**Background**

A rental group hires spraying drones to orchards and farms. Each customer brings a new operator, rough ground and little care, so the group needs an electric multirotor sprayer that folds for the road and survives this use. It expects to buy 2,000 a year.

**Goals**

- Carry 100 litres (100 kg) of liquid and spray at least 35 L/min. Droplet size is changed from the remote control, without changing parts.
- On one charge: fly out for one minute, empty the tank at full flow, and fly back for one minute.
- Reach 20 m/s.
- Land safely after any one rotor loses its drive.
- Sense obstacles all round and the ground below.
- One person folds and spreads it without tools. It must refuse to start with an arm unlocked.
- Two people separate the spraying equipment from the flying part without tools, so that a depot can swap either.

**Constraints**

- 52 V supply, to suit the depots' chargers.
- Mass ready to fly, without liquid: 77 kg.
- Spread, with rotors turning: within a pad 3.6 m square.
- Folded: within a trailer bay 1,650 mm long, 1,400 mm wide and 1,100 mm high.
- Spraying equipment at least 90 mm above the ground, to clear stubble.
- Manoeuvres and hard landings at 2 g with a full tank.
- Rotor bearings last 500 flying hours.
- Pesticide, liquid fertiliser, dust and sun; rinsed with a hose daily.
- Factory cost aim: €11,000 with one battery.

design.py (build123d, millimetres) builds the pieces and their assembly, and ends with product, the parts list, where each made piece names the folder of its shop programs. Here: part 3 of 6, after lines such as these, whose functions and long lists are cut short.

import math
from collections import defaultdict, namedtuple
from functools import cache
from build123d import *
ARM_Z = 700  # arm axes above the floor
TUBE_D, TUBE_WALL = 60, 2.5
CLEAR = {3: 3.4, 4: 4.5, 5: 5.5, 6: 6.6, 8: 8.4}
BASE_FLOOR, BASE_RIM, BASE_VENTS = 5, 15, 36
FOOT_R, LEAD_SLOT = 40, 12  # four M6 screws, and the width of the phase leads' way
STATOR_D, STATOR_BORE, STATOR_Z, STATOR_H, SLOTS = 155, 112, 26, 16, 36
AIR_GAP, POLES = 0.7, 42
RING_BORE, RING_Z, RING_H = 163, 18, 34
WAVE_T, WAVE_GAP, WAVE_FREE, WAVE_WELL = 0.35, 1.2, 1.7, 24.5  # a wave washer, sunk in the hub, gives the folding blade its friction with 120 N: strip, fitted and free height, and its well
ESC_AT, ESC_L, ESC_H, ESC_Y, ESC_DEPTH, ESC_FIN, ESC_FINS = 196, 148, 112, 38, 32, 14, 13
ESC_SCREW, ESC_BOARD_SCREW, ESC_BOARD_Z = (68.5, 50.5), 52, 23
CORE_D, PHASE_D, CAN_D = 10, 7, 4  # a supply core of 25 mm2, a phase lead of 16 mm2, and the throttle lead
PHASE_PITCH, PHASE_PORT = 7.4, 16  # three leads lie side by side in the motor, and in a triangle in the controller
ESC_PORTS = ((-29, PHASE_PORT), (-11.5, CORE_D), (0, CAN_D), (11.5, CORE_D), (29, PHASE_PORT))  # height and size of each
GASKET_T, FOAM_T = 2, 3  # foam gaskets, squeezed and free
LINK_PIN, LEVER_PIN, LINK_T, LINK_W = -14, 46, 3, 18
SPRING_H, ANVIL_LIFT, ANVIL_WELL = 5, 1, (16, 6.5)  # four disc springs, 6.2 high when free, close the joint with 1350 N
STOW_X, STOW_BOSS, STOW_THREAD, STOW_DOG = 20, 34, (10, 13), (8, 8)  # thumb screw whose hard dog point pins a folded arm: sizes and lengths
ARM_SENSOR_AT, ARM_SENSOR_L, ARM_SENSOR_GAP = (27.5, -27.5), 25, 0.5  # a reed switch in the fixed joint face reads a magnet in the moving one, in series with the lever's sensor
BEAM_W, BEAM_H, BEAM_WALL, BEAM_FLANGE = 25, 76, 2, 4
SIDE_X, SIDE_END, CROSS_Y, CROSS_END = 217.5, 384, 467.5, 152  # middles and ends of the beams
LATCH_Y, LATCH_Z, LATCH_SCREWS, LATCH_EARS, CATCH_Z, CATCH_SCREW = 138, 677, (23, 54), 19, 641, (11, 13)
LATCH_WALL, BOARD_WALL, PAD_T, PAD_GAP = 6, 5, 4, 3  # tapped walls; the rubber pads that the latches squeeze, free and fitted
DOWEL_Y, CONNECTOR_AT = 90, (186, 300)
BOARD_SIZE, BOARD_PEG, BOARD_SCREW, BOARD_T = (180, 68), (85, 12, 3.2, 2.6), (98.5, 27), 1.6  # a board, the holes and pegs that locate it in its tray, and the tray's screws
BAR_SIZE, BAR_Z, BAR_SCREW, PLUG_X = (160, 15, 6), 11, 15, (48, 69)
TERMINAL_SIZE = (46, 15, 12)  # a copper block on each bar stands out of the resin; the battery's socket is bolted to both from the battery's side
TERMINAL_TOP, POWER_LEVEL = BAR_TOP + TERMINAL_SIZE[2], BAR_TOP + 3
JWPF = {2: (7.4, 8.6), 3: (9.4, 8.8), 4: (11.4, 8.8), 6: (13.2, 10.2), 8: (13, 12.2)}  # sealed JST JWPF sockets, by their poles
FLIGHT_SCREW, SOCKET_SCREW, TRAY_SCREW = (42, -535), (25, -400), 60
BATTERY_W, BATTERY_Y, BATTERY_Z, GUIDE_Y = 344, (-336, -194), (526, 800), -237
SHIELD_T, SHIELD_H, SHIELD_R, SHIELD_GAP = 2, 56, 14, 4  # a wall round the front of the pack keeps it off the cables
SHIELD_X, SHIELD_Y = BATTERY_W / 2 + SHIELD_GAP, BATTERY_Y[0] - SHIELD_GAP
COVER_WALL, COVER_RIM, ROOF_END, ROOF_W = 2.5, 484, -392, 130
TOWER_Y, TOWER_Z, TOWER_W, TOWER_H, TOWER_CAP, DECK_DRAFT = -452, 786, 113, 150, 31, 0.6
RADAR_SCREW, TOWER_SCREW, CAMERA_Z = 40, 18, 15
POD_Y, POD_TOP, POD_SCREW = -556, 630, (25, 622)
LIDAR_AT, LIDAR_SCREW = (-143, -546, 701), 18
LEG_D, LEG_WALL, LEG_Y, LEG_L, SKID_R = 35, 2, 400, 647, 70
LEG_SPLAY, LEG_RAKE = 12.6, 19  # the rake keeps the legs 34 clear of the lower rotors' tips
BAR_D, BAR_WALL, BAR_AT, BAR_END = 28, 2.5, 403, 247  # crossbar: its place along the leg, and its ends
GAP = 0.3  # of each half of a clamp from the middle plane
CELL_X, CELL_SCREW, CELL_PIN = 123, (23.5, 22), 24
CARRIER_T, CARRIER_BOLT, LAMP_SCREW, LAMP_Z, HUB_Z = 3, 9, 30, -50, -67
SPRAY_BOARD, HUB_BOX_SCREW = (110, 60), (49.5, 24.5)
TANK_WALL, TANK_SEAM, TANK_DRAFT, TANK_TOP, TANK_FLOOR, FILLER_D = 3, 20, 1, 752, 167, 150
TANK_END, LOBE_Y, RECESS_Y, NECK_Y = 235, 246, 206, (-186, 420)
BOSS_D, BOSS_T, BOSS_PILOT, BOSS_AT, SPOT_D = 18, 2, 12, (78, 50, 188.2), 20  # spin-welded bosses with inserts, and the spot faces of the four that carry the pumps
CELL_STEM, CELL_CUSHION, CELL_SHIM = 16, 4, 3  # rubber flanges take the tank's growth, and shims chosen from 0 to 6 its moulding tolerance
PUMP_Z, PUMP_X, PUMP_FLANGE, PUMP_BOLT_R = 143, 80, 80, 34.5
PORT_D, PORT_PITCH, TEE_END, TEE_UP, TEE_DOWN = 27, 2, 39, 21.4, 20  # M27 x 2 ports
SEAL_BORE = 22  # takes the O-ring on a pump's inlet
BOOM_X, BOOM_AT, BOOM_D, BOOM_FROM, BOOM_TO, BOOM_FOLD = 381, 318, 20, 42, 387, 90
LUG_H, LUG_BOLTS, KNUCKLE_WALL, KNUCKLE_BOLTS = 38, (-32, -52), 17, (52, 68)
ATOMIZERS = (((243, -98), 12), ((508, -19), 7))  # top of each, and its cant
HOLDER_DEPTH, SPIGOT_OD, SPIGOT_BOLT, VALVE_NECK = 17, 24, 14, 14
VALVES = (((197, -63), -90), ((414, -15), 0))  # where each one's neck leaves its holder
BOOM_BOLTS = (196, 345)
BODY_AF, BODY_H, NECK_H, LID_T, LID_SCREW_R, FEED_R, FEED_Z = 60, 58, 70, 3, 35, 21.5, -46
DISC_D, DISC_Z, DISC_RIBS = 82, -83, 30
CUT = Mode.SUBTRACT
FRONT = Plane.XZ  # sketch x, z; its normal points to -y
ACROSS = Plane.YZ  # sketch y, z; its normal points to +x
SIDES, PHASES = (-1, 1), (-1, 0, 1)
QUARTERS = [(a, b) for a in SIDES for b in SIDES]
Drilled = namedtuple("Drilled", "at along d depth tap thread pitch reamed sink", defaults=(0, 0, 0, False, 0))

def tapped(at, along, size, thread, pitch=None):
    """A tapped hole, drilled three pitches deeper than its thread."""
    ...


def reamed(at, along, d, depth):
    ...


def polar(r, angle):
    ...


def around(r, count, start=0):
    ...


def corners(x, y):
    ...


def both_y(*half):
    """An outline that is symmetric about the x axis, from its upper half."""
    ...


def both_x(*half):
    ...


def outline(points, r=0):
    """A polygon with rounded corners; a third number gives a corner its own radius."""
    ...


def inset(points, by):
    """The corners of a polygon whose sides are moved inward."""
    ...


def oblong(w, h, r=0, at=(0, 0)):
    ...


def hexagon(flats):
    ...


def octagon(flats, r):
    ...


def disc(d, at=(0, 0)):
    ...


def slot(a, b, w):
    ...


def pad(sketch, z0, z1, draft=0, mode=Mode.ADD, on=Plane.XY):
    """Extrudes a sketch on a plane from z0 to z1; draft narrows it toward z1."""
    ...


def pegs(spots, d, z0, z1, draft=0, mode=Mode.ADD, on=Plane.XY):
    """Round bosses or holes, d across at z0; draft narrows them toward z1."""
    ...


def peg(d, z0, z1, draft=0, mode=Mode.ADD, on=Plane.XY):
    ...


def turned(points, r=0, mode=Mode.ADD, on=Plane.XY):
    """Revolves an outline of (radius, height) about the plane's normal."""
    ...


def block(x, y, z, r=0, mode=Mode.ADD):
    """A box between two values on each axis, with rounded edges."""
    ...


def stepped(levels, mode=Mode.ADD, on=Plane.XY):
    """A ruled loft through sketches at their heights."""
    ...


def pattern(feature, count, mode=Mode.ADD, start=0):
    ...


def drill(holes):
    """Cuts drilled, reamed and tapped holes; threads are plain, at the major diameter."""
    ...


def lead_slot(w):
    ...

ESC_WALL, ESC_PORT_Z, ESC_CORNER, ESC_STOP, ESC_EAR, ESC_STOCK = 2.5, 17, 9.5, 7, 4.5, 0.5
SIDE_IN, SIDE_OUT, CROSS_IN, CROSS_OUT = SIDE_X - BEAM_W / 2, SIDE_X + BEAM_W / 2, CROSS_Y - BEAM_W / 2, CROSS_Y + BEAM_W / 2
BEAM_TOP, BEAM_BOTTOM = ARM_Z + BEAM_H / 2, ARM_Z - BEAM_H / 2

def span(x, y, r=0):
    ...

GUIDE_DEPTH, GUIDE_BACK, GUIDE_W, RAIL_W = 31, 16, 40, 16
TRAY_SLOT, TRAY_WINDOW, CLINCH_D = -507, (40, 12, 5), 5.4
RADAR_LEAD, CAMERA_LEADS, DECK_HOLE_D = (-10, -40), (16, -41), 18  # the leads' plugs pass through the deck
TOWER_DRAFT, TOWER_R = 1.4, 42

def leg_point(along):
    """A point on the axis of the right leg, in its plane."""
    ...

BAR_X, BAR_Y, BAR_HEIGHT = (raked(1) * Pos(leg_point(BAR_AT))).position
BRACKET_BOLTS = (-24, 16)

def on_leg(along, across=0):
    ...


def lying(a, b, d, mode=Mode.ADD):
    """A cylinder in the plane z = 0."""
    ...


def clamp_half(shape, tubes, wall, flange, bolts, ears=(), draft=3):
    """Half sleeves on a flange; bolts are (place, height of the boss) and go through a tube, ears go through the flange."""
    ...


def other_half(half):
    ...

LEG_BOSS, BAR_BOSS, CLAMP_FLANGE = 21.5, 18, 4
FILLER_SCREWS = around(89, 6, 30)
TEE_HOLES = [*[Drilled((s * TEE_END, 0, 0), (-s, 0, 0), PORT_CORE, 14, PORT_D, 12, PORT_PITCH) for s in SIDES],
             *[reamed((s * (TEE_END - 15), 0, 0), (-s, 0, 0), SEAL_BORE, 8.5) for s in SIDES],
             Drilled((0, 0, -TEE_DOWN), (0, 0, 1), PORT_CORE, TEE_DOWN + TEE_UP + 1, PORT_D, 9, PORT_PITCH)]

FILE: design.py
def tee_bore(side):
    with BuildPart() as bore:
        turned([(0, 0), (9.6, 0), (10, 22), (12.1, 25.5), (12.3, TEE_END), (0, TEE_END)], on=Plane((0, 0, 0), z_dir=(side, 0, 0)))
    return bore.part


def tee_upright():
    with BuildPart() as bore:
        turned([(0, -TEE_DOWN), (12.3, -TEE_DOWN), (12, 0), (12.3, TEE_UP), (0, TEE_UP)])
    return bore.part


@cache
def pump_tee_moulding():
    with BuildPart() as tee:
        turned([(0, -TEE_END), (17.5, -TEE_END), (17.5, -27), (14, -22), (14, 22), (17.5, 27), (17.5, TEE_END), (0, TEE_END)], on=ACROSS)
        turned([(0, -TEE_DOWN), (16.5, -TEE_DOWN), (16.9, 0), (16.5, TEE_UP), (0, TEE_UP)])
        add([tee_bore(-1), tee_bore(1)], mode=CUT)
        add(tee_upright(), mode=CUT)
    return tee.part


def make_pump_tee():
    with BuildPart() as tee:
        add(pump_tee_moulding())
        drill(TEE_HOLES)
    return tee.part


# Pump pieces: z runs outward from the face between housing and cup.
PUMP_BOLTS, HOUSING_T, CUP_T, SEAL_T = around(PUMP_BOLT_R, 4), 4, 3, 1.6
# The inlet seals on an O-ring at its tip, so that the outlet can be turned to any side before the jam nut is tightened
INLET_Z, INLET_L, RELIEF, JAM_NUT_T = -32, 31, (24.4, 3), 4.5
INLET_NOSE, INLET_GROOVE = (SEAL_BORE - 0.15, 13), (19, 2, 2.65)  # size and length; root, place behind the tip, and width
OUTLET = tapped((*polar(30, 45), -13.5), (*polar(-1, 45), 0), 12, 9.5, 1.5)._replace(depth=12)


@cache
def pump_housing_moulding():
    tip = INLET_Z - INLET_L
    nose = tip + INLET_NOSE[1]
    with BuildPart() as housing:
        pad(Rot(0, 0, 45) * span((20, 30), (-9, 9), 1.5), -HOUSING_T, -22.5, 0.6)  # the outlet's pad
        turned([(0, 0), (PUMP_FLANGE / 2, 0), (PUMP_FLANGE / 2 - 0.1, -HOUSING_T), (28, -HOUSING_T), (27.6, -23, 2), (17.2, -23), (17, INLET_Z), (PORT_D / 2 + 0.3, INLET_Z), (PORT_D / 2 + 0.15, nose - 0.3),
                (SEAL_BORE / 2 + 0.3, nose - 0.3), (SEAL_BORE / 2 + 0.15, tip), (0, tip)])
        turned([(0, 0), (25, 0), (24.7, -20, 1), (13, -20), (12.7, INLET_Z + 4), (10, INLET_Z + 1), (9.8, nose + 4), (7.6, nose + 1.5), (7.4, tip), (0, tip)], mode=CUT)
        turned([(27.1, 0), (29.9, 0), (29.8, -1.55), (27.2, -1.55)], mode=CUT)  # groove for an O-ring 55 x 2
        pegs(PUMP_BOLTS, CLEAR[4] + 0.1, 0, -HOUSING_T, 1, CUT)
    return housing.part


def make_pump_housing():
    with BuildPart() as housing:
        add(pump_housing_moulding())
        r, tip, relief = PORT_D / 2, INLET_Z - INLET_L, INLET_Z - RELIEF[1]
        land, nose, (root, behind, wide) = INLET_NOSE[0] / 2, tip + INLET_NOSE[1], INLET_GROOVE
        turned([(RELIEF[0] / 2, INLET_Z), (15, INLET_Z), (15, tip), (land - 0.6, tip), (land, tip + 0.6), (land, nose), (r - 1.2, nose), (r, nose + 1.2), (r, relief), (RELIEF[0] / 2, relief)], mode=CUT)  # M27 x 2
        turned([(root / 2, tip + behind), (12, tip + behind), (12, tip + behind + wide), (root / 2, tip + behind + wide)], mode=CUT)
        drill([OUTLET])
    return housing.part


SPINDLE_D, SPINDLE_L, SPINDLE_THREAD, CUP_FLOOR = 5, 40, 6, 32
PUMP_BUSH, BUSH_FLANGE, IMPELLER_HUB = (7, 10), (10, 2), (-4.5, 29.7)  # carbon bushes at both ends of the hub; the suction bears on a ceramic washer
SPINDLE_HOLE = tapped((0, 0, CUP_FLOOR), (0, 0, 1), 4, SPINDLE_THREAD + 1.5)


@cache
def pump_cup_moulding():
    with BuildPart() as cup:
        turned([(13.2, 0), (PUMP_FLANGE / 2, 0), (PUMP_FLANGE / 2 - 0.1, CUP_T), (14.7, CUP_T), (14.4, 34, 1.5), (4.4, 34), (4.2, 45), (0, 45), (0, 41), (1.4, 41), (1.5, CUP_FLOOR), (12.9, CUP_FLOOR, 0.5)])
        pegs(PUMP_BOLTS, CLEAR[4] + 0.1, CUP_T, 0, 1, CUT)
    return cup.part


def make_pump_cup():
    with BuildPart() as cup:
        add(pump_cup_moulding())
        drill([SPINDLE_HOLE])
    return cup.part


IMPELLER_HOLE = reamed((0, 0, IMPELLER_HUB[1]), (0, 0, -1), PUMP_BUSH[0], 38)


@cache
def impeller_moulding():
    with BuildPart() as impeller:
        low, high = IMPELLER_HUB
        turned([(2.8, low), (22, low), (21.9, -2), (5.4, -2, 1), (5.1, high), (3.2, high)])
        pattern(pad(span((7.5, 21.5), (-1.1, 1.1), 0.8), low, -18.5, 1, Mode.PRIVATE), 6)
    return impeller.part


def make_impeller():
    with BuildPart() as impeller:
        add(impeller_moulding())
        drill([IMPELLER_HOLE])
    return impeller.part


PUMP_END, PUMP_LEAD, PUMP_SEAM, PUMP_EARS = 55, polar(15, 135), 36, around(29, 4, 45)


def pump_ears(r):
    """The outline at the seam between a motor's cover and its cap."""
    with BuildSketch() as seam:
        Circle(r)
        add([slot((0.7 * x, 0.7 * y), (x, y), 6.4) for x, y in PUMP_EARS])
    return seam.sketch


def make_pump_cover():
    top = CUP_T + HOUSING_T
    with BuildPart() as cover:
        turned([(22.8, CUP_T), (PUMP_FLANGE / 2, CUP_T), (PUMP_FLANGE / 2 - 0.1, top), (25, top, 1.5), (24.5, PUMP_SEAM), (22.2, PUMP_SEAM)])
        pattern(pad(span((23.6, 27), (-1.2, 1.2)), top, PUMP_SEAM, 0.6, Mode.PRIVATE), 4, start=45)  # ribs
        pegs(PUMP_EARS, 6.6, top, PUMP_SEAM, 0.6)
        pegs(PUMP_EARS, 2.4, PUMP_SEAM, PUMP_SEAM - 9, 0.6, CUT)
        pegs(PUMP_EARS, 3.6, CUP_T, PUMP_SEAM - 15, 0.6, CUT)
        pegs(PUMP_BOLTS, CLEAR[4] + 0.1, top, CUP_T, 1, CUT)
    return cover.part


def make_pump_cap():
    with BuildPart() as cap:
        pad(pump_ears(27), PUMP_SEAM, PUMP_SEAM + 3, 1)
        turned([(0, PUMP_SEAM + 3), (25, PUMP_SEAM + 3), (24.6, PUMP_END, 3), (0, PUMP_END)])
        turned([(0, PUMP_SEAM), (22.4, PUMP_SEAM), (22.2, PUMP_END - 2.2, 1), (0, PUMP_END - 2.2)], mode=CUT)
        pegs(PUMP_EARS, CLEAR[3], PUMP_SEAM + 3, PUMP_SEAM, 1, CUT)
        pegs([PUMP_LEAD], 8.1, PUMP_END, PUMP_END - 2.2, 1, CUT)
    return cap.part


# A pump's bracket: y and z from the pump's axis, x from the outer face of its flange.
HANGER_T, HANGER_LOW, HANGER_W, HANGER_NOTCH, HANGER_FOOT = 1.5, 18.5, 62, (19, 34), 17
HANGER_X, HANGER_TOP = PUMP_X + CUP_T + HOUSING_T, BOSS_AT[2] - BOSS_T - PUMP_Z
HANGER_BOLTS, HANGER_SCREWS = around(PUMP_BOLT_R, 4, 45)[:2], [(BOSS_AT[0] - HANGER_X, s * BOSS_AT[1]) for s in SIDES]


def hanger_outline(top):
    """The upright leg, which straddles the motor; it runs on to top."""
    wide = BOSS_AT[1] + 8
    return outline(both_x((*HANGER_NOTCH, 5), (HANGER_NOTCH[0], HANGER_LOW, 2), (HANGER_W / 2, HANGER_LOW, 4), (wide, HANGER_NOTCH[1], 4), (wide, top)))


def make_pump_bracket():
    t, top = HANGER_T, HANGER_TOP
    with BuildPart() as bracket:
        pad(outline([(0, 0), (t, 0), (t, top, 2 * t), (-HANGER_FOOT, top), (-HANGER_FOOT, top - t), (0, top - t, t)]), -80, 80, on=FRONT)
        pad(hanger_outline(top + 1), -HANGER_FOOT, t, mode=Mode.INTERSECT, on=ACROSS)
        pegs(HANGER_BOLTS, CLEAR[4], 0, t, mode=CUT, on=ACROSS)
        pegs(HANGER_SCREWS, CLEAR[6], top - t, top, mode=CUT)
    return bracket.part


# ================================================================ booms and atomizers
BOOM_REACH = BOOM_X - leg_point(BOOM_AT)[0]
BRACKET_EARS = [*[(BOOM_REACH + x, 0) for x in LUG_BOLTS], on_leg(BRACKET_BOLTS[0], -29)]
BOOM_BRACKET_HOLES = [Drilled((*spot, z), (0, 0, -1), CLEAR[5], 6) for spot, z in ((on_leg(BRACKET_BOLTS[1]), LEG_BOSS), *[(ear, CLAMP_FLANGE) for ear in BRACKET_EARS])]

@cache
def boom_bracket_forging():
    shape = [on_leg(30, -22), on_leg(30, 22), (BOOM_REACH - 23, 17), (BOOM_REACH - 23, -17), on_leg(-50, 22), on_leg(-50, -23), (-36, -28), (-74, -20), (-74, 20)]
    with BuildPart() as bracket:
        clamp_half(outline(shape, 2), [(on_leg(-60), on_leg(40), LEG_D)], 3.3, CLAMP_FLANGE, [])
        pegs([on_leg(BRACKET_BOLTS[1])], 12.5, LEG_D / 2 + 1, LEG_BOSS, 6)
    return bracket.part


@cache
def make_boom_bracket_front():
    with BuildPart() as bracket:
        add(boom_bracket_forging())
        drill(BOOM_BRACKET_HOLES)
    return bracket.part


def make_boom_bracket_back():
    return other_half(make_boom_bracket_front())


LUG_PRONG, BOLT_D, BOLT_BODY, BOLT_TRAVEL, BOLT_LEVER = 7.5, 6, 12, 5, 27  # the sprung bolt that locks a boom, and the place of its side lever
LUG_HOLES = [reamed((0, 0, LUG_H / 2), (0, 0, -1), 8, LUG_H + 2), *[Drilled((x, -LUG_PRONG, 0), (0, 1, 0), CLEAR[5], 2 * LUG_PRONG + 1) for x in LUG_BOLTS]]


def boom_lug_section():
    """A fork for the bracket, and a head whose two flats stop the boom and whose two slots take its bolt."""
    a = KNUCKLE_WALL
    with BuildSketch() as section:
        add(outline([(a, 16), (-12, 16), (-22, LUG_PRONG), (-59, LUG_PRONG), (-59, CLAMP_FLANGE), (-22, CLAMP_FLANGE), (-22, -CLAMP_FLANGE), (-59, -CLAMP_FLANGE),
                     (-59, -LUG_PRONG), (-24, -LUG_PRONG), (-16, -a), (a, -a, a)], 0.8))
        for angle in (0, -BOOM_FOLD):
            add(Rot(0, 0, angle) * span((a - BOLT_TRAVEL - 0.3, a + 2), (-BOLT_D / 2 - 0.2, BOLT_D / 2 + 0.2), 0.6), mode=CUT)
    return section.sketch


def make_boom_lug():
    with BuildPart() as lug:
        pad(boom_lug_section(), -LUG_H / 2, LUG_H / 2)
        drill(LUG_HOLES)
    return lug.part


CHEEK_Z, CHEEK_T, KNUCKLE_BOSS, KNUCKLE_END = LUG_H / 2 + 0.2, 5.7, 14, 78


def knuckle_cheek():
    with BuildPart() as cheek:
        pad(outline(both_y((-16, 16, 15), (24, 16))), CHEEK_Z, CHEEK_Z + CHEEK_T, 2)
    return cheek.part


def lever_slot():
    a, b = BOLT_LEVER - 2.6, BOLT_LEVER + BOLT_TRAVEL + 2.6
    with BuildPart() as way:
        pad(outline([(a - 0.3, 0), (b + 0.3, 0), (b, 2.4), (a, 2.4)]), -22, 22, on=FRONT)
    return way.part


def make_knuckle_half():
    with BuildPart() as half:
        clamp_half(outline(both_y((37, 17), (56, 15), (KNUCKLE_END, 14)), 1.5), [((BOOM_FROM - 0.5, 0), (90, 0), BOOM_D)], 3.2, 3.5, [((x, 0), KNUCKLE_BOSS) for x in KNUCKLE_BOLTS])
        stepped([(GAP, span((KNUCKLE_WALL + 0.4, BOOM_FROM), (-17.5, 17.5))), (CHEEK_Z, span((KNUCKLE_WALL + 0.05, BOOM_FROM - 0.4), (-17, 17))), (CHEEK_Z + CHEEK_T, span((KNUCKLE_WALL + 0.3, BOOM_FROM - 4), (-16.5, 16.5)))])
        add(knuckle_cheek())
        pad(span((KNUCKLE_WALL + 4, BOOM_FROM - 4), (-14, 14), 1.5), GAP, CHEEK_Z + 2, 1.5, CUT)
        turned([(0, BOOM_FROM - 1), (BOOM_D / 2, BOOM_FROM - 0.5), (BOOM_D / 2, BOOM_FROM + 1), (0, BOOM_FROM + 1)], mode=CUT, on=Plane((0, 0, 0), x_dir=(0, 0, -1), z_dir=(1, 0, 0)))
        lying((10, 0), (BOOM_FROM + 1, 0), BOLT_BODY, CUT)  # the bolt's seat
        add(lever_slot(), mode=CUT)
        peg(8.3, CHEEK_Z + CHEEK_T, CHEEK_Z, 1, CUT)
    return half.part


def atomizer_point(k, along, across=0):
    """A point in a holder, from the top of its atomizer."""
    (x, y), cant = ATOMIZERS[k]
    return tuple(Vector(x, y) + Vector(across, along).rotate(Axis.Z, cant))[:2]


HOLDER_SHAPES = ([(167, 18), (225, 18), (227, -15), atomizer_point(0, 14, 23), atomizer_point(0, 0.2, 23), atomizer_point(0, 0.2, -23), (197, -82), (197, -44), (181, -20), (167, -16)],
                 [(317, 14), (356, 15), (383, 34), (437, 34), (477, 22), atomizer_point(1, 18, 19), atomizer_point(1, 0.2, 21), atomizer_point(1, 0.2, -27), (470, -15), (392, -15), (376, -26), (317, -26)])
HOLDER_BOLTS = [[(BOOM_BOLTS[k], 0), *middle, atomizer_point(k, SPIGOT_BOLT - 4)] for k, middle in enumerate((((207, -44), (219, -88)), ((404, -3), (441, -3))))]
HOLDER_PANELS, PANEL_H = ([(208, -14), (220, -14), (243, -76), (226, -78)], [(394, 4), (451, 4), (436, 28), (409, 28)]), 2.5  # raised panels


def holder_seats(k):
    """Ends and size of the seats for the boom and the atomizer."""
    return [((BOOM_BOLTS[k] - 36, 0), (BOOM_BOLTS[k] + (39, 10)[k], 0), BOOM_D), (atomizer_point(k, -2), atomizer_point(k, 16), SPIGOT_OD)]


def valve_frame(k):
    return Pos(*VALVES[k][0]) * Rot(0, 0, VALVES[k][1])


def valve_seat(k):
    """A hexagon keeps the valve from turning."""
    with BuildPart() as seat:
        pad(hexagon(VALVE_NECK), -6, 6, on=Plane(valve_frame(k) * FRONT.location))
    return seat.part


@cache
def holder_half(k):
    shape, wall, deep = HOLDER_SHAPES[k], 2.4, HOLDER_DEPTH
    with BuildPart() as half:
        stepped([(GAP, outline(shape, 4)), (deep - 4, outline(inset(shape, 0.7), 4)), (deep, outline(inset(shape, 3.6), 3))])
        stepped([(GAP, outline(inset(shape, wall), 2)), (deep - 5, outline(inset(shape, wall + 0.7), 2)), (deep - wall, outline(inset(shape, 4.8), 2))], CUT)
        for z, by, mode in ((deep, 0, Mode.ADD), (deep - wall, 1.2, CUT)):
            stepped([(z, outline(inset(HOLDER_PANELS[k], by), 1.5)), (z + PANEL_H, outline(inset(HOLDER_PANELS[k], by + 2), 1.5))], mode)
        pegs(HOLDER_BOLTS[k], 9, deep - 1, GAP, 1)
        for seat in holder_seats(k):
            lying(*seat, CUT)
        add(valve_seat(k), mode=CUT)
        pegs(HOLDER_BOLTS[k], CLEAR[4] + 0.3, deep, GAP, 0.6, CUT)
    return half.part


def make_inner_holder_front():
    return holder_half(0)


def make_inner_holder_back():
    return other_half(holder_half(0))


def make_outer_holder_front():
    return holder_half(1)


def make_outer_holder_back():
    return other_half(holder_half(1))


# Atomizer pieces: z = 0 on top of the lid; the liquid comes in from -x.
LID_SCREWS, SPINNER_SCREWS, LID_VENT = around(LID_SCREW_R, 4, 0), [(0, s * 9.5) for s in SIDES], (9.5, 21.2)
SPINNER_VENTS = [*corners(*LID_VENT), *corners(*LID_VENT[::-1])[2:]]  # the downwash blows through these over the sealed motor
FEED_HOLE = Drilled((-BODY_AF / 2, 0, FEED_Z), (1, 0, 0), 9, 8.5, 10, 7, 1)
SPIGOT_HOLE = Drilled((0, -SPIGOT_OD / 2, SPIGOT_BOLT - 4), (0, 1, 0), CLEAR[4], SPIGOT_OD + 1)


def lid_outline():
    ear = [(31.5, -12, 6), (31.5, -5, 1), (39.5, -4, 3.5), (39.5, 4, 3.5), (31.5, 5, 1), (31.5, 12, 6)]
    return outline([(*tuple(Vector(x, y).rotate(Axis.Z, a))[:2], r) for a in range(0, 360, 90) for x, y, r in ear])


@cache
def atomizer_body_moulding():
    with BuildPart() as body:
        pad(lid_outline(), -LID_T, -LID_T - 4.4, 1)
        pad(octagon(BODY_AF, 6), -LID_T, -BODY_H, 0.6)
        peg(37, -BODY_H, -NECK_H, 1)
        pegs(LID_SCREWS, 6.4, -LID_T - 4.4, -LID_T - 7.5, 1)
        pad(octagon(BODY_AF - 4.6, 3.7), -LID_T, 2.3 - BODY_H, 0.6, CUT)
        pad(span((-28.5, -15.4), (-7.4, 7.4), 1.5), 2.3 - BODY_H, FEED_Z + 8.5, 1)  # round the feed passage
        pad(oblong(11.6, 14.6, 3, (-FEED_R, 0)), -BODY_H, -NECK_H - 4, 1)
        peg(30, 2.3 - BODY_H, 2.5 - NECK_H, 1, CUT)
        pad(oblong(8.4, 11.2, 1.4, (-FEED_R, 0)), -NECK_H - 4, FEED_Z + 6, 0.6, CUT)
        peg(9, 2.5 - NECK_H, -NECK_H, 1, CUT)
        pegs(SPINNER_SCREWS, CLEAR[3] + 0.1, 2.5 - NECK_H, -NECK_H, 1, CUT)
        pegs(LID_SCREWS, 2.4, -LID_T, -LID_T - 7.5, 0.6, CUT)
        pegs(SPINNER_VENTS, 7, 2.3 - BODY_H, -BODY_H, 1, CUT)
    return body.part


def make_atomizer_body():
    with BuildPart() as body:
        add(atomizer_body_moulding())
        drill([FEED_HOLE])
    return body.part


@cache
def atomizer_lid_moulding():
    r = SPIGOT_OD / 2
    with BuildPart() as lid:
        pad(lid_outline(), -LID_T, 0, 1)
        peg(SPIGOT_OD, 0, 15.5, 0.6)
        peg(2 * r - 5, -LID_T, 13, 0.6, CUT)
        pegs(LID_SCREWS, CLEAR[3], 0, -LID_T, 1, CUT)
        pegs(SPINNER_VENTS[:4], 8, 0, -LID_T, 1, CUT)
    return lid.part


def make_atomizer_lid():
    with BuildPart() as lid:
        add(atomizer_lid_moulding())
        drill([SPIGOT_HOLE])
    return lid.part


def make_atomizer_disc():
    r = DISC_D / 2
    with BuildPart() as spinner:
        turned([(3.05, -4), (15, -4), (17, 0), (r, 0.5), (r - 0.1, 2.8), (15.5, 2.8), (13.5, -1), (6.2, -1), (6, 6), (3.15, 6)])
        pattern(pad(span((28, r - 0.5), (-0.9, 0.9)), 2.8, 9, 1.5, Mode.PRIVATE), DISC_RIBS)
        pegs(around(11.5, 3), 4.5, -4, -10, 3)  # studs round the nut
        pad(oblong(7.2, 9, 2), 6, 4, 1, CUT)  # takes the flats of the motor's shaft
    return spinner.part


# ================================================================ standard parts
CAP_HEAD = {3: (5.5, 3, 2.5), 4: (7, 4, 3), 5: (8.5, 5, 4), 6: (10, 6, 5), 8: (13, 8, 6)}  # ISO 4762: across, high, key
BUTTON_HEAD = {3: (5.7, 1.65, 2), 4: (7.6, 2.2, 2.5), 5: (9.5, 2.75, 3), 8: (14, 4.4, 5)}  # ISO 7380
PAN_HEAD = {2.9: (5.5, 2.4, 2), 4.2: (8, 3.5, 3)}
LOCK_NUT = {4: (7, 3.2, 5), 5: (8, 4.7, 6.2), 6: (10, 5.2, 7), 8: (13, 6.8, 9.2)}  # ISO 10511: flats, hexagon, height
SHOULDER = {8: (6, 11, 13, 5.5), 10: (8, 13, 16, 7)}  # ISO 7379: thread, its length, head across and high


def make_screw(heads, d, length):
    across, high, key = heads[d]
    r = across / 2
    crown = [(r, high - 0.1 * d), (r - 0.1 * d, high)] if heads is CAP_HEAD else [(r, 0.2 * high), (0.82 * r, 0.7 * high, 0.8 * d), (0.55 * r, high)]
    tip = [(0.4, -length), (d / 2, 0.8 * d - length)] if heads is PAN_HEAD else [(d / 2 - 0.4, -length), (d / 2, 0.4 - length)]
    with BuildPart() as screw:
        turned([(0, -length), *tip, (d / 2, 0), (r, 0), *crown, (0, high)])
        pad(hexagon(key), high, 0.4 * high, mode=CUT)
    return screw.part


def make_countersunk_screw(d, length):
    with BuildPart() as screw:  # ISO 10642
        turned([(0, -length), (d / 2 - 0.4, -length), (d / 2, 0.4 - length), (d / 2, -0.62 * d), (1.12 * d, 0), (0, 0)])
        pad(hexagon(BUTTON_HEAD[d][2]), 0, -0.4 * d, mode=CUT)
    return screw.part


def make_lock_nut(d):
    flats, body, high = LOCK_NUT[d]
    with BuildPart() as nut:
        pad(hexagon(flats), 0, body)
        peg(0.94 * flats, body, high)
        peg(d, 0, high, mode=CUT)
    return nut.part


def make_shoulder_screw(d, length):
    thread, reach, across, high = SHOULDER[d]
    r = d / 2 - 0.015
    with BuildPart() as screw:
        turned([(0, -reach), (thread / 2, -reach), (thread / 2, 0), (r, 0), (r, length), (across / 2, length), (across / 2, length + high), (0, length + high)])
        pad(hexagon(d / 2), length + high, length + 0.4 * high, mode=CUT)
    return screw.part


def make_ring(bore, outside, high):
    with BuildPart() as ring:
        turned([(bore / 2, 0), (outside / 2, 0), (outside / 2, high), (bore / 2, high)])
    return ring.part


def make_wave_washer():
    """Three waves at their free height, about the middle of the gap."""
    low, high = (WAVE_GAP - WAVE_FREE) / 2, (WAVE_GAP + WAVE_FREE) / 2 - WAVE_T
    sections = [Rot(0, 0, angle) * (FRONT * span((6.5, 12), (z, z + WAVE_T))) for angle, z in ((0, low), (20, low), (40, (low + high) / 2), (60, high), (80, high), (100, (low + high) / 2), (120, low))]
    with BuildPart() as washer:
        pattern(loft(sections, ruled=True, mode=Mode.PRIVATE), 3)
    return washer.part


def make_dowel(d, length):
    with BuildPart() as pin:
        turned([(0, 0), (0.4 * d, 0), (d / 2, 0.1 * d), (d / 2, length - 0.1 * d), (0.4 * d, length), (0, length)])
    return pin.part


def make_pump_spindle():
    r = SPINDLE_D / 2 - 0.01
    with BuildPart() as screw:
        turned([(0, -SPINDLE_THREAD), (2, -SPINDLE_THREAD), (2, 0), (r, 0), (r, SPINDLE_L), (4.5, SPINDLE_L), (4.5, SPINDLE_L + 4), (0, SPINDLE_L + 4)])
        pad(hexagon(3), SPINDLE_L + 4, SPINDLE_L + 1.5, mode=CUT)
    return screw.part


def make_pump_bush():
    bore, r = SPINDLE_D / 2 + 0.02, PUMP_BUSH[0] / 2 + 0.02
    with BuildPart() as bush:
        turned([(bore, -PUMP_BUSH[1]), (r - 0.3, -PUMP_BUSH[1]), (r, 0.5 - PUMP_BUSH[1]), (r, 0), (BUSH_FLANGE[0] / 2, 0), (BUSH_FLANGE[0] / 2, BUSH_FLANGE[1]), (bore, BUSH_FLANGE[1])])
    return bush.part


def make_flanged_bush():
    with BuildPart() as bush:
        turned([(5.02, -8), (5.75, -8), (5.97, -7.4), (5.97, 0), (9, 0), (9, 1), (5.02, 1)])  # bonded, which seals the lug's eye and leaves it without hoop stress
    return bush.part


def make_standoff(d, length, stud):
    with BuildPart() as standoff:
        pad(hexagon(LOCK_NUT[d][0]), 0, length)
        peg(d, -stud, 0)
        peg(d, length, length - stud, mode=CUT)
    return standoff.part


def make_clinch_nut():
    with BuildPart() as nut:
        turned([(2, -0.9), (CLINCH_D / 2, -0.9), (CLINCH_D / 2, 0), (3.95, 0), (3.95, 2), (2, 2)])
    return nut.part


def make_oval_grommet(w, h, r, wall):
    with BuildPart() as grommet:
        pad(oblong(w + 6, h + 6, r + 3), 0, 2)
        pad(oblong(w, h, r), -wall - 0.5, 0)
        pad(oblong(w - 3, h - 3, r - 1.5), -wall - 0.5, 2, mode=CUT)
    return grommet.part


def make_round_grommet(hole, bore, wall=0):
    """With a wall it has a lip that snaps behind it."""
    with BuildPart() as grommet:
        turned([(bore / 2, -3), (hole / 2, -3), (hole / 2, 0), (hole / 2 + 1.5, 0), (hole / 2 + 1, 1.5), (bore / 2, 1.5)])
        if wall:
            turned([(bore / 2, -wall), (hole / 2 + 0.7, -wall), (hole / 2 - 0.4, -wall - 2), (bore / 2, -wall - 2)])
    return grommet.part


def make_motor_grommet():
    with BuildPart() as grommet:
        pad(lead_slot(LEAD_SLOT + 3), BASE_FLOOR, BASE_FLOOR + 2)
        pad(lead_slot(LEAD_SLOT - 0.2), BASE_FLOOR, -1.5, 4)
        pegs([(k * PHASE_PITCH, 0) for k in PHASES], PHASE_D, -1.5, BASE_FLOOR + 2, mode=CUT)
    return grommet.part


def phase_spot(end, k):
    """Height and depth of a phase lead in the controller's port."""
    high, deep = polar(PHASE_PITCH / math.sqrt(3), 120 * k)
    return end * (ESC_PORTS[-1][0] + high), deep


def make_controller_grommet():
    with BuildPart() as grommet:
        pad(slot((ESC_PORTS[0][0], 0), (ESC_PORTS[-1][0], 0), PHASE_PORT + 6), 0, 4)
        for x, d in ESC_PORTS:
            pegs([(x, 0)], d + 2, -4.5, 0)
        for x, d in ESC_PORTS[1:-1]:
            pegs([(x, 0)], d, -4.5, 4, mode=CUT)
        pegs([phase_spot(end, k) for end in SIDES for k in PHASES], PHASE_D, -4.5, 4, mode=CUT)
    return grommet.part


def make_o_ring(bore):
    with BuildPart() as ring:
        Torus(bore / 2 + 1, 1)
    return ring.part


def make_carbon_tube(d, wall, length, holes):
    """Along x from 0; holes are (place, size, angle from below, depth)."""
    with BuildPart() as tube:
        turned([(d / 2 - wall, 0), (d / 2, 0), (d / 2, length), (d / 2 - wall, length)], on=ACROSS.rotated((40, 0, 0)))
        for x, size, angle, depth in holes:
            pegs([(x, 0)], size, -d / 2, depth - d / 2, mode=CUT, on=Plane.XY.rotated((angle, 0, 0)))
    return tube.part


def boom_holes(side):
    """The holders hang plumb, though the pivot leans with the leg."""
    return [*[(x - BOOM_FROM, CLEAR[5], 0, BOOM_D) for x in KNUCKLE_BOLTS], *[(x - BOOM_FROM, CLEAR[4], 90 - side * LEG_RAKE, BOOM_D) for x in BOOM_BOLTS]]


LATCH_T, LATCH_PIN, BAIL_Z, BAIL_PIN, LATCH_HOOK = 2, 12.4, 9.2, -10, -42  # toggle latch 110 x 48
LATCH_SPOTS = [(-x, s * LATCH_EARS) for x in LATCH_SCREWS for s in SIDES]


def make_latch_base():
    with BuildPart() as base:
        pad(span((-62, 7.5), (-10.85, 10.85), 2), 0, LATCH_T)
        for s in SIDES:
            pad(outline([(-7.5, 0), (5, 0), (5, 19.9, 5), (-7.5, 19.9, 5)]), s * 8.85, s * 10.85, on=FRONT)
        pegs([(0, LATCH_PIN)], 5, -13.7, 13.7, on=FRONT)
        for x in LATCH_SCREWS:
            pad(slot((-x, -LATCH_EARS), (-x, LATCH_EARS), 10.5), 0, LATCH_T)
        pad(Pos(LATCH_HOOK, 0) * outline([(0, 1), (0, 22.4), (-2.5, 22.4), (-2.5, 23.5), (0, 28), (1.5, 28), (1.5, 1)]), -3.5, 3.5, on=FRONT)  # sprung safety hook
        pegs(LATCH_SPOTS, CLEAR[5], 0, LATCH_T, mode=CUT)
    return base.part


def make_latch_lever():
    with BuildPart() as lever:
        pad(outline([(9.8, 22.2, 8), (9.8, 2.6, 8), (-14, 4.6, 4), (-50, 18.2), (-60, 20.2), (-70, 24.2), (-70, 26.2), (-60, 22.2)]), -13, 13, on=FRONT)
        block((-59, 11), (-11, 11), (0, 20.2), mode=CUT)
        for spot, d in (((0, LATCH_PIN), 5.1), ((BAIL_PIN, BAIL_Z), 4.1)):
            pegs([spot], d, -14, 14, mode=CUT, on=FRONT)
        block((LATCH_HOOK - 0.2, LATCH_HOOK + 5), (-4, 4), (15, 30), mode=CUT)
    return lever.part


def make_latch_bail():
    reach = LATCH_Z - CATCH_Z
    with BuildPart() as bail:
        pad(span((BAIL_PIN - 3, reach + 4), (-18, 18), 3), BAIL_Z - 2, BAIL_Z + 2)
        pad(span((-20, reach), (-14, 14), 2), 0, 15, mode=CUT)
        for s in SIDES:
            pegs([(BAIL_PIN, BAIL_Z)], 3.95, s * 11, s * 16, on=FRONT)
    return bail.part


def make_catch_plate():
    with BuildPart() as plate:
        pad(span((0, 20.1), (-18, 18), 3), 0, LATCH_T)
        pad(outline([(-2, 0), (1, 0), (1, 2), (0, 2), (0, 13), (4, 16.2), (4, 18.2), (-2, 14)]), -9.5, 9.5, on=FRONT)
        pegs([(CATCH_SCREW[1], s * CATCH_SCREW[0]) for s in SIDES], CLEAR[5], 0, LATCH_T, mode=CUT)
    return plate.part


def make_latch_pad():
    with BuildPart() as bumper:
        turned([(0, -PAD_T), (8.4, -PAD_T), (10, 0), (0, 0)])
    return bumper.part


Plunger = namedtuple("Plunger", "d thread flats pin travel knob")
BATTERY_PLUNGER, SAFETY_PLUNGER = Plunger(10, 40, 13, 5, 7, 25), Plunger(8, LINK_T, 10, 4, 5, 15)


def make_plunger_body(size):
    with BuildPart() as body:
        pad(hexagon(size.flats), 0, 6)
        peg(size.d, -size.thread, 0)
        peg(size.pin + 0.05, -size.thread, 6, mode=CUT)
    return body.part


def make_plunger_pin(size):
    r, tip, knob = size.pin / 2 - 0.02, -size.thread - size.travel, size.knob
    with BuildPart() as pin:
        turned([(0, tip), (r - 0.5, tip), (r, tip + 0.6), (r, 6), (0.3 * knob, 6), (0.25 * knob, 6 + 0.5 * knob), (knob / 2, 6 + 0.6 * knob), (knob / 2, 6 + 0.9 * knob, 2), (0, 6 + 0.9 * knob)])
    return pin.part


BOLT_NOSE, BOLT_TAIL = KNUCKLE_WALL + 0.4, BOOM_FROM - 1.5


def make_boom_catch():
    """Along x, from the boom's pivot; its collar lies between the knuckle's walls."""
    r, a, b = BOLT_BODY / 2, KNUCKLE_WALL + 4.3, BOOM_FROM - 4.3
    with BuildPart() as body:
        turned([(0, BOLT_NOSE), (r, BOLT_NOSE), (r, a), (r + 1, a), (r + 1, b), (r, b), (r, BOLT_TAIL), (0, BOLT_TAIL)], on=ACROSS)
        peg(BOLT_D + 0.05, BOLT_NOSE, b, mode=CUT, on=ACROSS)
        pad(slot((BOLT_LEVER, 0), (BOLT_LEVER + BOLT_TRAVEL, 0), 4.05), 0, -10, mode=CUT, on=FRONT)
    return body.part


def make_boom_catch_bolt():
    r, tip = BOLT_D / 2, BOLT_NOSE - BOLT_TRAVEL
    with BuildPart() as bolt:
        turned([(0, tip), (r - 0.6, tip), (r, tip + 0.6), (r, BOLT_LEVER + 4), (0, BOLT_LEVER + 4)], on=ACROSS.rotated((90, 0, 0)))
        turned([(0, 0), (2, 0), (2, 24), (5, 24), (5, 38, 2), (0, 38)], on=Plane((BOLT_LEVER, 0, 0), z_dir=(0, 1, 0)))
    return bolt.part


def make_lock_spring():
    """Four discs, face to face and back to back, as they sit."""
    t, half = 1.1, SPRING_H / 2
    cone = SPRING_H / 4 - t
    with BuildPart() as pack:
        turned([(10, 0), (10, t), (5.4, t + cone), (10, half - t), (10, half + t), (5.4, half + t + cone), (10, SPRING_H - t), (10, SPRING_H),
                (5.1, SPRING_H - cone), (5.1, half + cone), (9.7, half), (5.1, half - cone), (5.1, cone)])
    return pack.part


def make_lock_magnet():
    with BuildPart() as magnet:
        peg(6, 0, 3)
    return magnet.part


def make_stow_screw():
    r, dog, neck = STOW_THREAD[0] / 2, STOW_DOG[0] / 2 - 0.04, -STOW_THREAD[1]
    tip = neck - STOW_DOG[1]
    with BuildPart() as screw:
        turned([(0, tip), (dog - 0.8, tip), (dog, tip + 0.8), (dog, neck), (r, neck), (r, 0), (14, 0, 0.5), (14, 7, 0.5), (0, 7)])
    return screw.part


def make_thin_nut(d, flats, high):
    with BuildPart() as nut:
        pad(hexagon(flats), 0, high)
        peg(d, 0, high, mode=CUT)
    return nut.part


# ================================================================ bought units
def sockets(holes):
    """A unit's own tapped holes."""
    for h in holes:
        peg(h.tap, 0, h.thread, mode=CUT, on=Plane(h.at, z_dir=h.along))


WINDING = 4  # end turns beyond the laminations


def make_stator():
    inner, outer = STATOR_BORE / 2, STATOR_D / 2
    with BuildPart() as tooth:
        block((inner + 4, outer - 2), (-4.4, 4.4), (-WINDING, STATOR_H + WINDING))
        block((outer - 2, outer - 0.25), (-5.6, 5.6), (0, STATOR_H))
    with BuildPart() as stator:
        turned([(inner, 0), (inner + 5, 0), (inner + 5, STATOR_H), (inner, STATOR_H)])
        pattern(tooth.part, SLOTS)
        block((-12, 12), (-inner - 4, 5 - FOOT_R), (STATOR_H + 1, STATOR_H + WINDING))  # phase terminals
    return stator.part


def make_magnet_ring():
    inner, outer = STATOR_D / 2 + AIR_GAP, RING_BORE / 2 - 0.03
    with BuildPart() as ring:
        turned([(inner, -1), (outer, -1), (outer, STATOR_H + 1), (inner, STATOR_H + 1)])
        pattern(block((inner - 1, outer - 0.8), (-0.9, 0.9), (-1, STATOR_H + 1), mode=Mode.PRIVATE), POLES, CUT, 180 / POLES)
    return ring.part


ESC_FLOOR, ESC_TERMINAL = ESC_DEPTH - ESC_WALL, 44


def make_speed_controller():
    """z = 0 on its heat spreader; the parts hang below."""
    with BuildPart() as unit:
        pad(oblong(114, 45, 2), 0, -3)
        for x, y in [(x, y) for x in range(-12, 30, 12) for y in (-14, 0, 14)]:
            block((x - 5, x + 5), (y - 5.8, y + 5.8), (-3, -5.3))  # transistors
        pegs([(x, y) for x in (-40, -26) for y in (-14, 0, 14)], 12.5, -3, -24)  # capacitors
        block((ESC_TERMINAL - 9, ESC_TERMINAL), (-22.5, 22.5), (-3, -20))
        pegs([(s * ESC_BOARD_SCREW, 0) for s in SIDES], CLEAR[3], 0, -3, mode=CUT)
    return unit.part


def make_lock_sensor():
    with BuildPart() as sensor:
        pad(span((-12, 12), (-14, 5), 2), 0, 5)
        peg(CLEAR[3], 0, 5, mode=CUT)
    return sensor.part


def make_arm_sensor():
    with BuildPart() as sensor:
        peg(5, 0, ARM_SENSOR_L - 5)
        pad(hexagon(4), ARM_SENSOR_L - 5, ARM_SENSOR_L)
    return sensor.part


BATTERY = Pos(0, sum(BATTERY_Y) / 2, BATTERY_Z[0])
SOCKET_H, CONTACT_Y, CONTACT_X = 60, BATTERY_Y[0] - 15, 15
DATA_PINS, DATA_PIN = [(s * 32, CONTACT_Y + y) for s in SIDES for y in (-3, 3)], (2, 10)  # CAN, ground and the pack's enable loop, which mate after the blades
CONTACT, CONTACT_H, CONTACT_LEAD, SOCKET_NECK = (22, 6), 20, 2, (58, 44, 3)  # blades and slots both have a lead-in, and the blades float 1.5 each way in their socket


def make_battery():
    w, deep, high = BATTERY_W / 2, (BATTERY_Y[1] - BATTERY_Y[0]) / 2, BATTERY_Z[1] - BATTERY_Z[0]
    rail, top, nose = GUIDE_Y - BATTERY.position.Y, BEAM_TOP - BATTERY_Z[0], BEAM_BOTTOM + SOCKET_H - BATTERY_Z[0]
    with BuildPart() as pack:
        block((3 - w, w - 3), (3 - deep, deep - 3), (8, high), 9)
        pad(oblong(2 * w - 2, 2 * deep - 2, 10), 12, 24)  # bumper band
        for a, b in QUARTERS:
            for z in ((0, 28), (high - 30, high + 2)):
                pad(span((a * (w - 38), a * w), (b * (deep - 32), b * deep), 10), *z)  # corner guards
        block((-w, w), (-deep, deep), (high - 20.5, high - 19), mode=CUT)  # the lid's seam
        pad(oblong(2 * w - 8, 2 * deep - 8, 8), high - 20.5, high - 19)
        block((-85, 85), (-45, 45), (high - 17, high + 20), 10, CUT)  # room for a gloved hand under the handle
        pad(outline(both_x((128, high - 1), (86, high + 20, 20))), -12, 12, on=FRONT)
        pad(outline(both_x((114, high), (84, high + 15, 15))), -12, 12, mode=CUT, on=FRONT)  # handle
        block((-38, 38), (-deep - 24, 12 - deep), (nose + 0.3, nose + 48))
        for s in SIDES:
            block((s * (w - 4), s * (SIDE_IN - GUIDE_BACK - 0.3)), (rail - RAIL_W / 2, rail + RAIL_W / 2), (top - 110, top))
            block((s * (w - 4), s * (SIDE_IN - 4)), (rail - RAIL_W / 2, rail + RAIL_W / 2), (top, top + 14))  # hangs on the guide
            pegs([(rail, ARM_Z - BATTERY_Z[0])], BATTERY_PLUNGER.pin + 1.5, s * (SIDE_IN - GUIDE_BACK), s * (SIDE_IN - GUIDE_BACK - 8), mode=CUT, on=ACROSS)
            at = (s * CONTACT_X, CONTACT_Y - BATTERY.position.Y)
            stepped([(nose + z, oblong(CONTACT[0] + play, CONTACT[1] + play, at=at)) for z, play in ((0, 0.6 + 2 * CONTACT_LEAD), (4, 0.6), (CONTACT_H + 2, 0.6))], CUT)
        pins = [(x, y - BATTERY.position.Y) for x, y in DATA_PINS]
        pegs(pins, DATA_PIN[0] + 0.3, nose, nose + DATA_PIN[1] + 2, mode=CUT)
        pegs(pins, DATA_PIN[0] + 3, nose, nose + 3, 28, CUT)
        add([block((x - 0.6, x + 0.6), (-deep, 4 - deep), (28, BEAM_BOTTOM - BATTERY_Z[0]), mode=Mode.PRIVATE) for x in (-66, -22, 22, 66)], mode=CUT)  # panel seams
        pegs(corners(w - 29, deep - 12), 9, high + 2, high + 6, 8)  # the guards' screws
        add([block((x - 3, x + 3), (deep - 7, deep), (50, high - 50), mode=Mode.PRIVATE) for x in range(-120, 121, 24)], mode=CUT)  # cooling slots
    return pack.part


SOCKET_BACK = Plane((0, -CROSS_IN - SOCKET_SCREW[1], BEAM_H / 2), x_dir=(1, 0, 0), z_dir=(0, 1, 0))  # the back of the power board's tray
SOCKET_FACE, SOCKET_LUG = SHIELD_Y - SHIELD_T + CROSS_IN, TERMINAL_TOP + 40  # from there to the cable shield, and to the heads of the terminal screws
SHIELD_SCREWS, DATA_PORT = [(s * 32.5, BEAM_H / 2) for s in SIDES], (-22, -2, SOCKET_H + 8)
SOCKET_THREADS = [*[tapped((s * SOCKET_SCREW[0], 0, 0), (0, 0, 1), 4, 9) for s in SIDES], *[tapped((x, SOCKET_BACK.origin.Y + SOCKET_FACE, z), (0, -1, 0), 3, 8) for x, z in SHIELD_SCREWS]]


def make_battery_socket():
    with BuildPart() as socket:
        pad(span((-37, 37), (-10, SOCKET_BACK.origin.Y + SOCKET_FACE), 1), 0, SOCKET_H)
        pad(oblong(*SOCKET_NECK), POWER_LEVEL + GASKET_T, -SOCKET_BACK.origin.Y, on=SOCKET_BACK)
        pad(oblong(*JWPF[4], at=DATA_PORT[:2]), SOCKET_H, DATA_PORT[2])
        pad(oblong(SOCKET_NECK[0], SOCKET_NECK[1] + 0.2), SOCKET_FACE - GASKET_T, SOCKET_FACE, mode=CUT, on=SOCKET_BACK)
        pegs(corners(BAR_SCREW, BAR_Z), CLEAR[6], TERMINAL_TOP, SOCKET_LUG, mode=CUT, on=SOCKET_BACK)
        pegs(corners(BAR_SCREW, BAR_Z), 12, SOCKET_LUG, SOCKET_FACE, mode=CUT, on=SOCKET_BACK)
        pegs([(x, y - SOCKET_SCREW[1]) for x, y in DATA_PINS], DATA_PIN[0], SOCKET_H, SOCKET_H + DATA_PIN[1])
        for s in SIDES:
            pad(oblong(TERMINAL_SIZE[0] + 1, TERMINAL_SIZE[1] + 1, at=(0, s * BAR_Z)), POWER_LEVEL, TERMINAL_TOP, mode=CUT, on=SOCKET_BACK)
            at = (s * CONTACT_X, CONTACT_Y - SOCKET_SCREW[1])
            stepped([(SOCKET_H + z, oblong(CONTACT[0] - less, CONTACT[1] - less, at=at)) for z, less in ((0, 0), (CONTACT_H - 4, 0), (CONTACT_H, 2 * CONTACT_LEAD))])
        sockets(SOCKET_THREADS)
    return socket.part


PLUG_SIZE, PLUG_H = (18, 38, 3), 26


def make_arm_plug():
    with BuildPart() as plug:
        pad(oblong(*PLUG_SIZE), 0, 14)
        pad(oblong(16, 36, 6), 14, PLUG_H)
    return plug.part


FLIGHT_SIZE, FLIGHT_THREADS = (96, 40, 26), [tapped((s * FLIGHT_SCREW[0], 0, 0), (0, 0, 1), 4, 9) for s in SIDES]


def make_flight_module():
    with BuildPart() as module:
        pad(oblong(*FLIGHT_SIZE[:2], 4), 0, FLIGHT_SIZE[2])
        add([block((x - 1, x + 1), (-17, 17), (FLIGHT_SIZE[2], FLIGHT_SIZE[2] + 7), mode=Mode.PRIVATE) for x in range(-28, 29, 7)])
        sockets(FLIGHT_THREADS)
    return module.part


RADAR_TOP = TOWER_H + TOWER_CAP - COVER_WALL
RADAR_THREADS = [tapped((s * TOWER_SCREW, 0, RADAR_TOP), (0, 0, -1), 4, 9) for s in SIDES]


def make_radar():
    with BuildPart() as radar:
        pad(oblong(TOWER_W - 5.6, TOWER_W - 5.6, TOWER_R - 2.8), 0, 4)  # centres the tower
        turned([(0, 4), (24, 4), (24, 22), (33, 24), (33, 144), (25, 148), (25, RADAR_TOP), (0, RADAR_TOP)])
        pegs([(s * RADAR_SCREW, 0) for s in SIDES], CLEAR[4], 0, 4, mode=CUT)
        pad(slot(CAMERA_LEADS, (CAMERA_LEADS[0], -TOWER_W / 2), 8), 0, 4, mode=CUT)
        sockets(RADAR_THREADS)
    return radar.part


def make_camera():
    with BuildPart() as camera:
        turned([(0, -10), (5, -10), (5, 0), (7, 0), (7, 1.6), (4.8, 1.8), (3, 3.2, 4), (0, 3.4)])
    return camera.part


POD_DEPTH, POD_LENS = 40, -15
POD_THREADS = [*[tapped((s * POD_SCREW[0], 0, 0), (0, 0, 1), 4, 9) for s in SIDES], tapped((0, POD_LENS, POD_DEPTH), (0, 0, -1), 10, 11, 0.75)]


def make_camera_pod():
    with BuildPart() as pod:
        stepped([(0, span((-31, 31), (-26, 8), 3)), (POD_DEPTH - 4, span((-29, 29), (-26, 8), 3)), (POD_DEPTH, span((-24, 24), (-26, 4), 3))])
        block((-39, 39), (-50, -22), (0, POD_DEPTH - 3), 6)
        pad(span((-20, 20), (-35, -29), 2), POD_DEPTH, POD_DEPTH - 6, mode=CUT)
        pegs([(s * 32, -30) for s in SIDES], 7, POD_DEPTH, POD_DEPTH - 7, mode=CUT)
        pad(span((-21, 21), (-5, 2), 1.5), POD_DEPTH, POD_DEPTH - 0.8, mode=CUT)  # window
        sockets(POD_THREADS)
    return pod.part


LIDAR_THREADS, LIDAR_EYE = [tapped((0, s * LIDAR_SCREW, 0), (0, 0, 1), 4, 9) for s in SIDES], Plane((-29, 0, 30), z_dir=(-1, 0, 0))


def make_lidar():
    with BuildPart() as lidar:
        pad(span((-30, 30), (0, 60), 7), -19, 8, on=ACROSS)
        peg(52, -10, 0, 8, on=LIDAR_EYE)
        pegs([(-9, s * 20) for s in SIDES], 7, 60, 57, mode=CUT)  # the screws of its shell
        pegs([(-9, s * 20) for s in SIDES], 5.5, 57, 59)
        sockets(LIDAR_THREADS)
    return lidar.part


def make_lidar_dome():
    with BuildPart() as dome:
        turned([(0, 0), (21.5, 0), (21.5, 23, 21), (0, 23)])
    return dome.part


def make_rtk_antenna():
    with BuildPart() as antenna:
        turned([(0, -9), (2.5, -9), (2.5, 0), (20, 0), (19, 29, 2.5), (0, 29)])
    return antenna.part


def make_rod_antenna():
    with BuildPart() as antenna:
        turned([(0, 6), (2, 6), (2, 0), (6.5, 0), (6.5, -20), (5.5, -30), (4, -92, 2), (0, -92)])
    return antenna.part

def make_stub_antenna():
    """z = 0 on the stub's axis."""
    with BuildPart() as antenna:
        turned([(0, -22), (20, -22), (20, -46), (13, -55), (4.5, -56), (4.5, -113, 3), (0, -113)])
        peg(TUBE_D + 0.1, -30, 30, mode=CUT, on=ACROSS)
    return antenna.part


def make_rear_radar():
    with BuildPart() as radar:
        pad(oblong(2 * BOARD_SCREW[0] + 10, 2 * BOARD_SCREW[1] + 10, 3), 0, 4)
        pad(oblong(130, 58, 8), 4, 34, 3)
        pegs(corners(*BOARD_SCREW), CLEAR[4], 0, 4, mode=CUT)
    return radar.part


CONNECTOR_H, PLUG_L = 26, 76


def make_payload_socket():
    with BuildPart() as socket:
        pad(slot((0, 0), (SIDE_X - CONNECTOR_AT[0], 0), 18), 0, -6)
        peg(22, 0, -CONNECTOR_H)
        peg(16, -12, -CONNECTOR_H, mode=CUT)
        pegs([(SIDE_X - CONNECTOR_AT[0], 0)], CLEAR[5], 0, -6, mode=CUT)
    return socket.part


def make_payload_plug():
    with BuildPart() as plug:
        turned([(0, 12), (8, 12), (8, 0), (11, 0), (11, -22), (9.5, -24), (9.5, -52), (6.5, -PLUG_L), (0, -PLUG_L)])
    return plug.part


CELL_THREADS, CELL_FOOT = [tapped((x, y, GAP), (0, 0, 1), 5, 10) for x, y in corners(*CELL_SCREW)], 18


def make_load_cell():
    shoulder, r, tip = BAR_Y - LOBE_Y - CELL_CUSHION - CELL_SHIM, CELL_STEM / 2, BAR_Y - LOBE_Y + 28
    with BuildPart() as cell:
        pad(outline(both_x((29, GAP), (29, 11), (16, CELL_FOOT))), -30, 30, on=ACROSS)
        turned([(0, CELL_FOOT), (15.5, CELL_FOOT), (15.5, shoulder), (r, shoulder), (r, tip - 1), (r - 1, tip), (0, tip)])
        lying((-40, 0), (40, 0), BAR_D, CUT)
        sockets(CELL_THREADS)
    return cell.part


def make_cell_bush():
    """z = 0 on the tank's face."""
    bore, r = CELL_STEM / 2, CELL_PIN / 2
    with BuildPart() as bush:
        turned([(bore, -28), (r - 0.1, -28), (r + 0.46, 0), (21, 0), (21, CELL_CUSHION), (bore, CELL_CUSHION)])
    return bush.part


LAMP_DEPTH, LAMP_THREADS = 28, [tapped((s * LAMP_SCREW, 0, 0), (0, 0, 1), 4, 9) for s in SIDES]
LAMP_LEDS = [(15 * k, s * 7) for k in range(-2, 3) for s in SIDES]


def make_lamp():
    with BuildPart() as lamp:
        pad(oblong(90, 45, 8), 0, LAMP_DEPTH)
        pad(oblong(82, 37, 5), LAMP_DEPTH, LAMP_DEPTH - 2, mode=CUT)
        pad(oblong(76, 28), LAMP_DEPTH - 6, LAMP_DEPTH - 4, mode=CUT)
        pegs(LAMP_LEDS, 8, LAMP_DEPTH - 4, LAMP_DEPTH, mode=CUT)
        sockets(LAMP_THREADS)
    return lamp.part


def make_lamp_leds():
    with BuildPart() as leds:
        pad(oblong(76, 28), LAMP_DEPTH - 6, LAMP_DEPTH - 4)
        pegs(LAMP_LEDS, 7.8, LAMP_DEPTH - 4, LAMP_DEPTH - 1, 10)
    return leds.part


def make_ground_radar():
    with BuildPart() as radar:
        pad(oblong(86, 44, 6), 0, 56, 1)
        sockets(LAMP_THREADS)
    return radar.part


BARB_D, BARB_L, WATERWAY, HOSE_D, HOSE_GRIP = 9, 14, 7, 12, 11


def make_hose_clamp():
    r = HOSE_D / 2
    with BuildPart() as clamp:
        peg(HOSE_D + 1, 0, 5)
        pad(span((r, r + 3), (-1.5, 1.5), 0.5), 0, 5)  # the ear, pinched shut
        peg(BARB_D, 0, 5, mode=CUT)
    return clamp.part


LEG_TIE, BOOM_TIE = (496, [(-24, 0, 11)]), (102, [(-14, 26, 13), (-22, -4, 9), (-12.5, -27, 15)])  # place along the tube, and what each tie holds to it


def make_cable_tie(tube, held):
    with BuildSketch() as loop:
        add([disc(tube), *[disc(d, (x, y)) for x, y, d in held]])
        circles = [(0, 0, tube), *held]
        rim = []
        for (ax, ay, a), (bx, by, b) in zip(circles, [*circles[1:], circles[0]]):
            out = math.degrees(math.atan2(by - ay, bx - ax) - math.acos((a - b) / 2 / math.hypot(bx - ax, by - ay)))
            rim += [tuple(Vector(x, y) + polar(d / 2, out))[:2] for x, y, d in ((ax, ay, a), (bx, by, b))]
        add(outline(rim))
    with BuildPart() as tie:
        pad(Face(loop.face().outer_wire().offset_2d(1.3)), -2.4, 2.4)
        block((tube / 2, tube / 2 + 5), (-3.5, 3.5), (-3.8, 3.8), 1)
        pad(loop.sketch, -4, 4, mode=CUT)
    return tie.part


def barb(start, way, length=BARB_L):
    """A hose tail, with its waterway back to the start."""
    on = Plane(start, z_dir=way)
    turned([(0, 0), (BARB_D / 2, 0), (BARB_D / 2, length - 6), (BARB_D / 2 + 0.5, length - 6), (BARB_D / 2 - 0.4, length), (0, length)], on=on)
    return peg(WATERWAY, 0, length, mode=Mode.PRIVATE, on=on)


METER_THREADS = [tapped((x, y, 0), (0, 0, 1), 3, 8) for x, y in corners(*HUB_BOX_SCREW)]
METER_W, METER_H, METER_DEPTH, METER_IN, METER_OUT = 110, 60, 40, (36, 24), (18, (17, 31))


def make_flow_meter():
    with BuildPart() as meter:
        pad(oblong(METER_W, METER_H, 5), 0, METER_DEPTH)
        for s in SIDES:
            ways = [barb((s * METER_IN[0], 0, METER_IN[1]), (0, -1, 0), METER_H / 2 + BARB_L),
                    *[barb((s * METER_IN[0], METER_OUT[0], z), (s, 0, 0), METER_W / 2 - METER_IN[0] + BARB_L) for z in METER_OUT[1]]]
            add(ways, mode=CUT)
            block((s * METER_IN[0] - 5, s * METER_IN[0] + 5), (-4, 23), (12, 36), mode=CUT)
        sockets(METER_THREADS)
    return meter.part


FILLER_THREAD, FILLER_NECK = 166, (8, 24)
BREATHER_D = 14  # draws under 0.1 kPa at 40 L/min


def make_filler_ring():
    with BuildPart() as ring:
        turned([(FILLER_D / 2, 0), (94, 0), (94, 4), (FILLER_THREAD / 2, 4), (FILLER_THREAD / 2, FILLER_NECK[1]), (FILLER_D / 2, FILLER_NECK[1])])
        pegs(FILLER_SCREWS, CLEAR[4], 0, 4, mode=CUT)
    return ring.part


def make_filler_lid():
    low, high = FILLER_NECK
    with BuildPart() as lid:
        turned([(FILLER_THREAD / 2, low), (100, low), (98, high + 6, 4), (22, high + 6), (20, high + 14, 3), (0, high + 14), (0, high), (FILLER_THREAD / 2, high)])
        pegs(around(111, 12, 15), 32, low, high + 8, mode=CUT)
        peg(BREATHER_D, high, high + 12.5, mode=CUT)
        pattern(block((0, 24), (-3, 3), (high + 7, high + 10.5), mode=Mode.PRIVATE), 6, CUT)  # its ports look sideways, under the crown
    return lid.part


STRAINER_D, OUTLET_RING_Z = 24.4, -7


def make_tank_boss(size, blind):
    with BuildPart() as boss:
        turned([(0, -8 if blind else -5), (BOSS_PILOT / 2, -8 if blind else -5), (BOSS_PILOT / 2, 0), (BOSS_D / 2, 0), (BOSS_D / 2, BOSS_T), (0, BOSS_T)])
        peg(size, BOSS_T, -6, mode=CUT)
    return boss.part
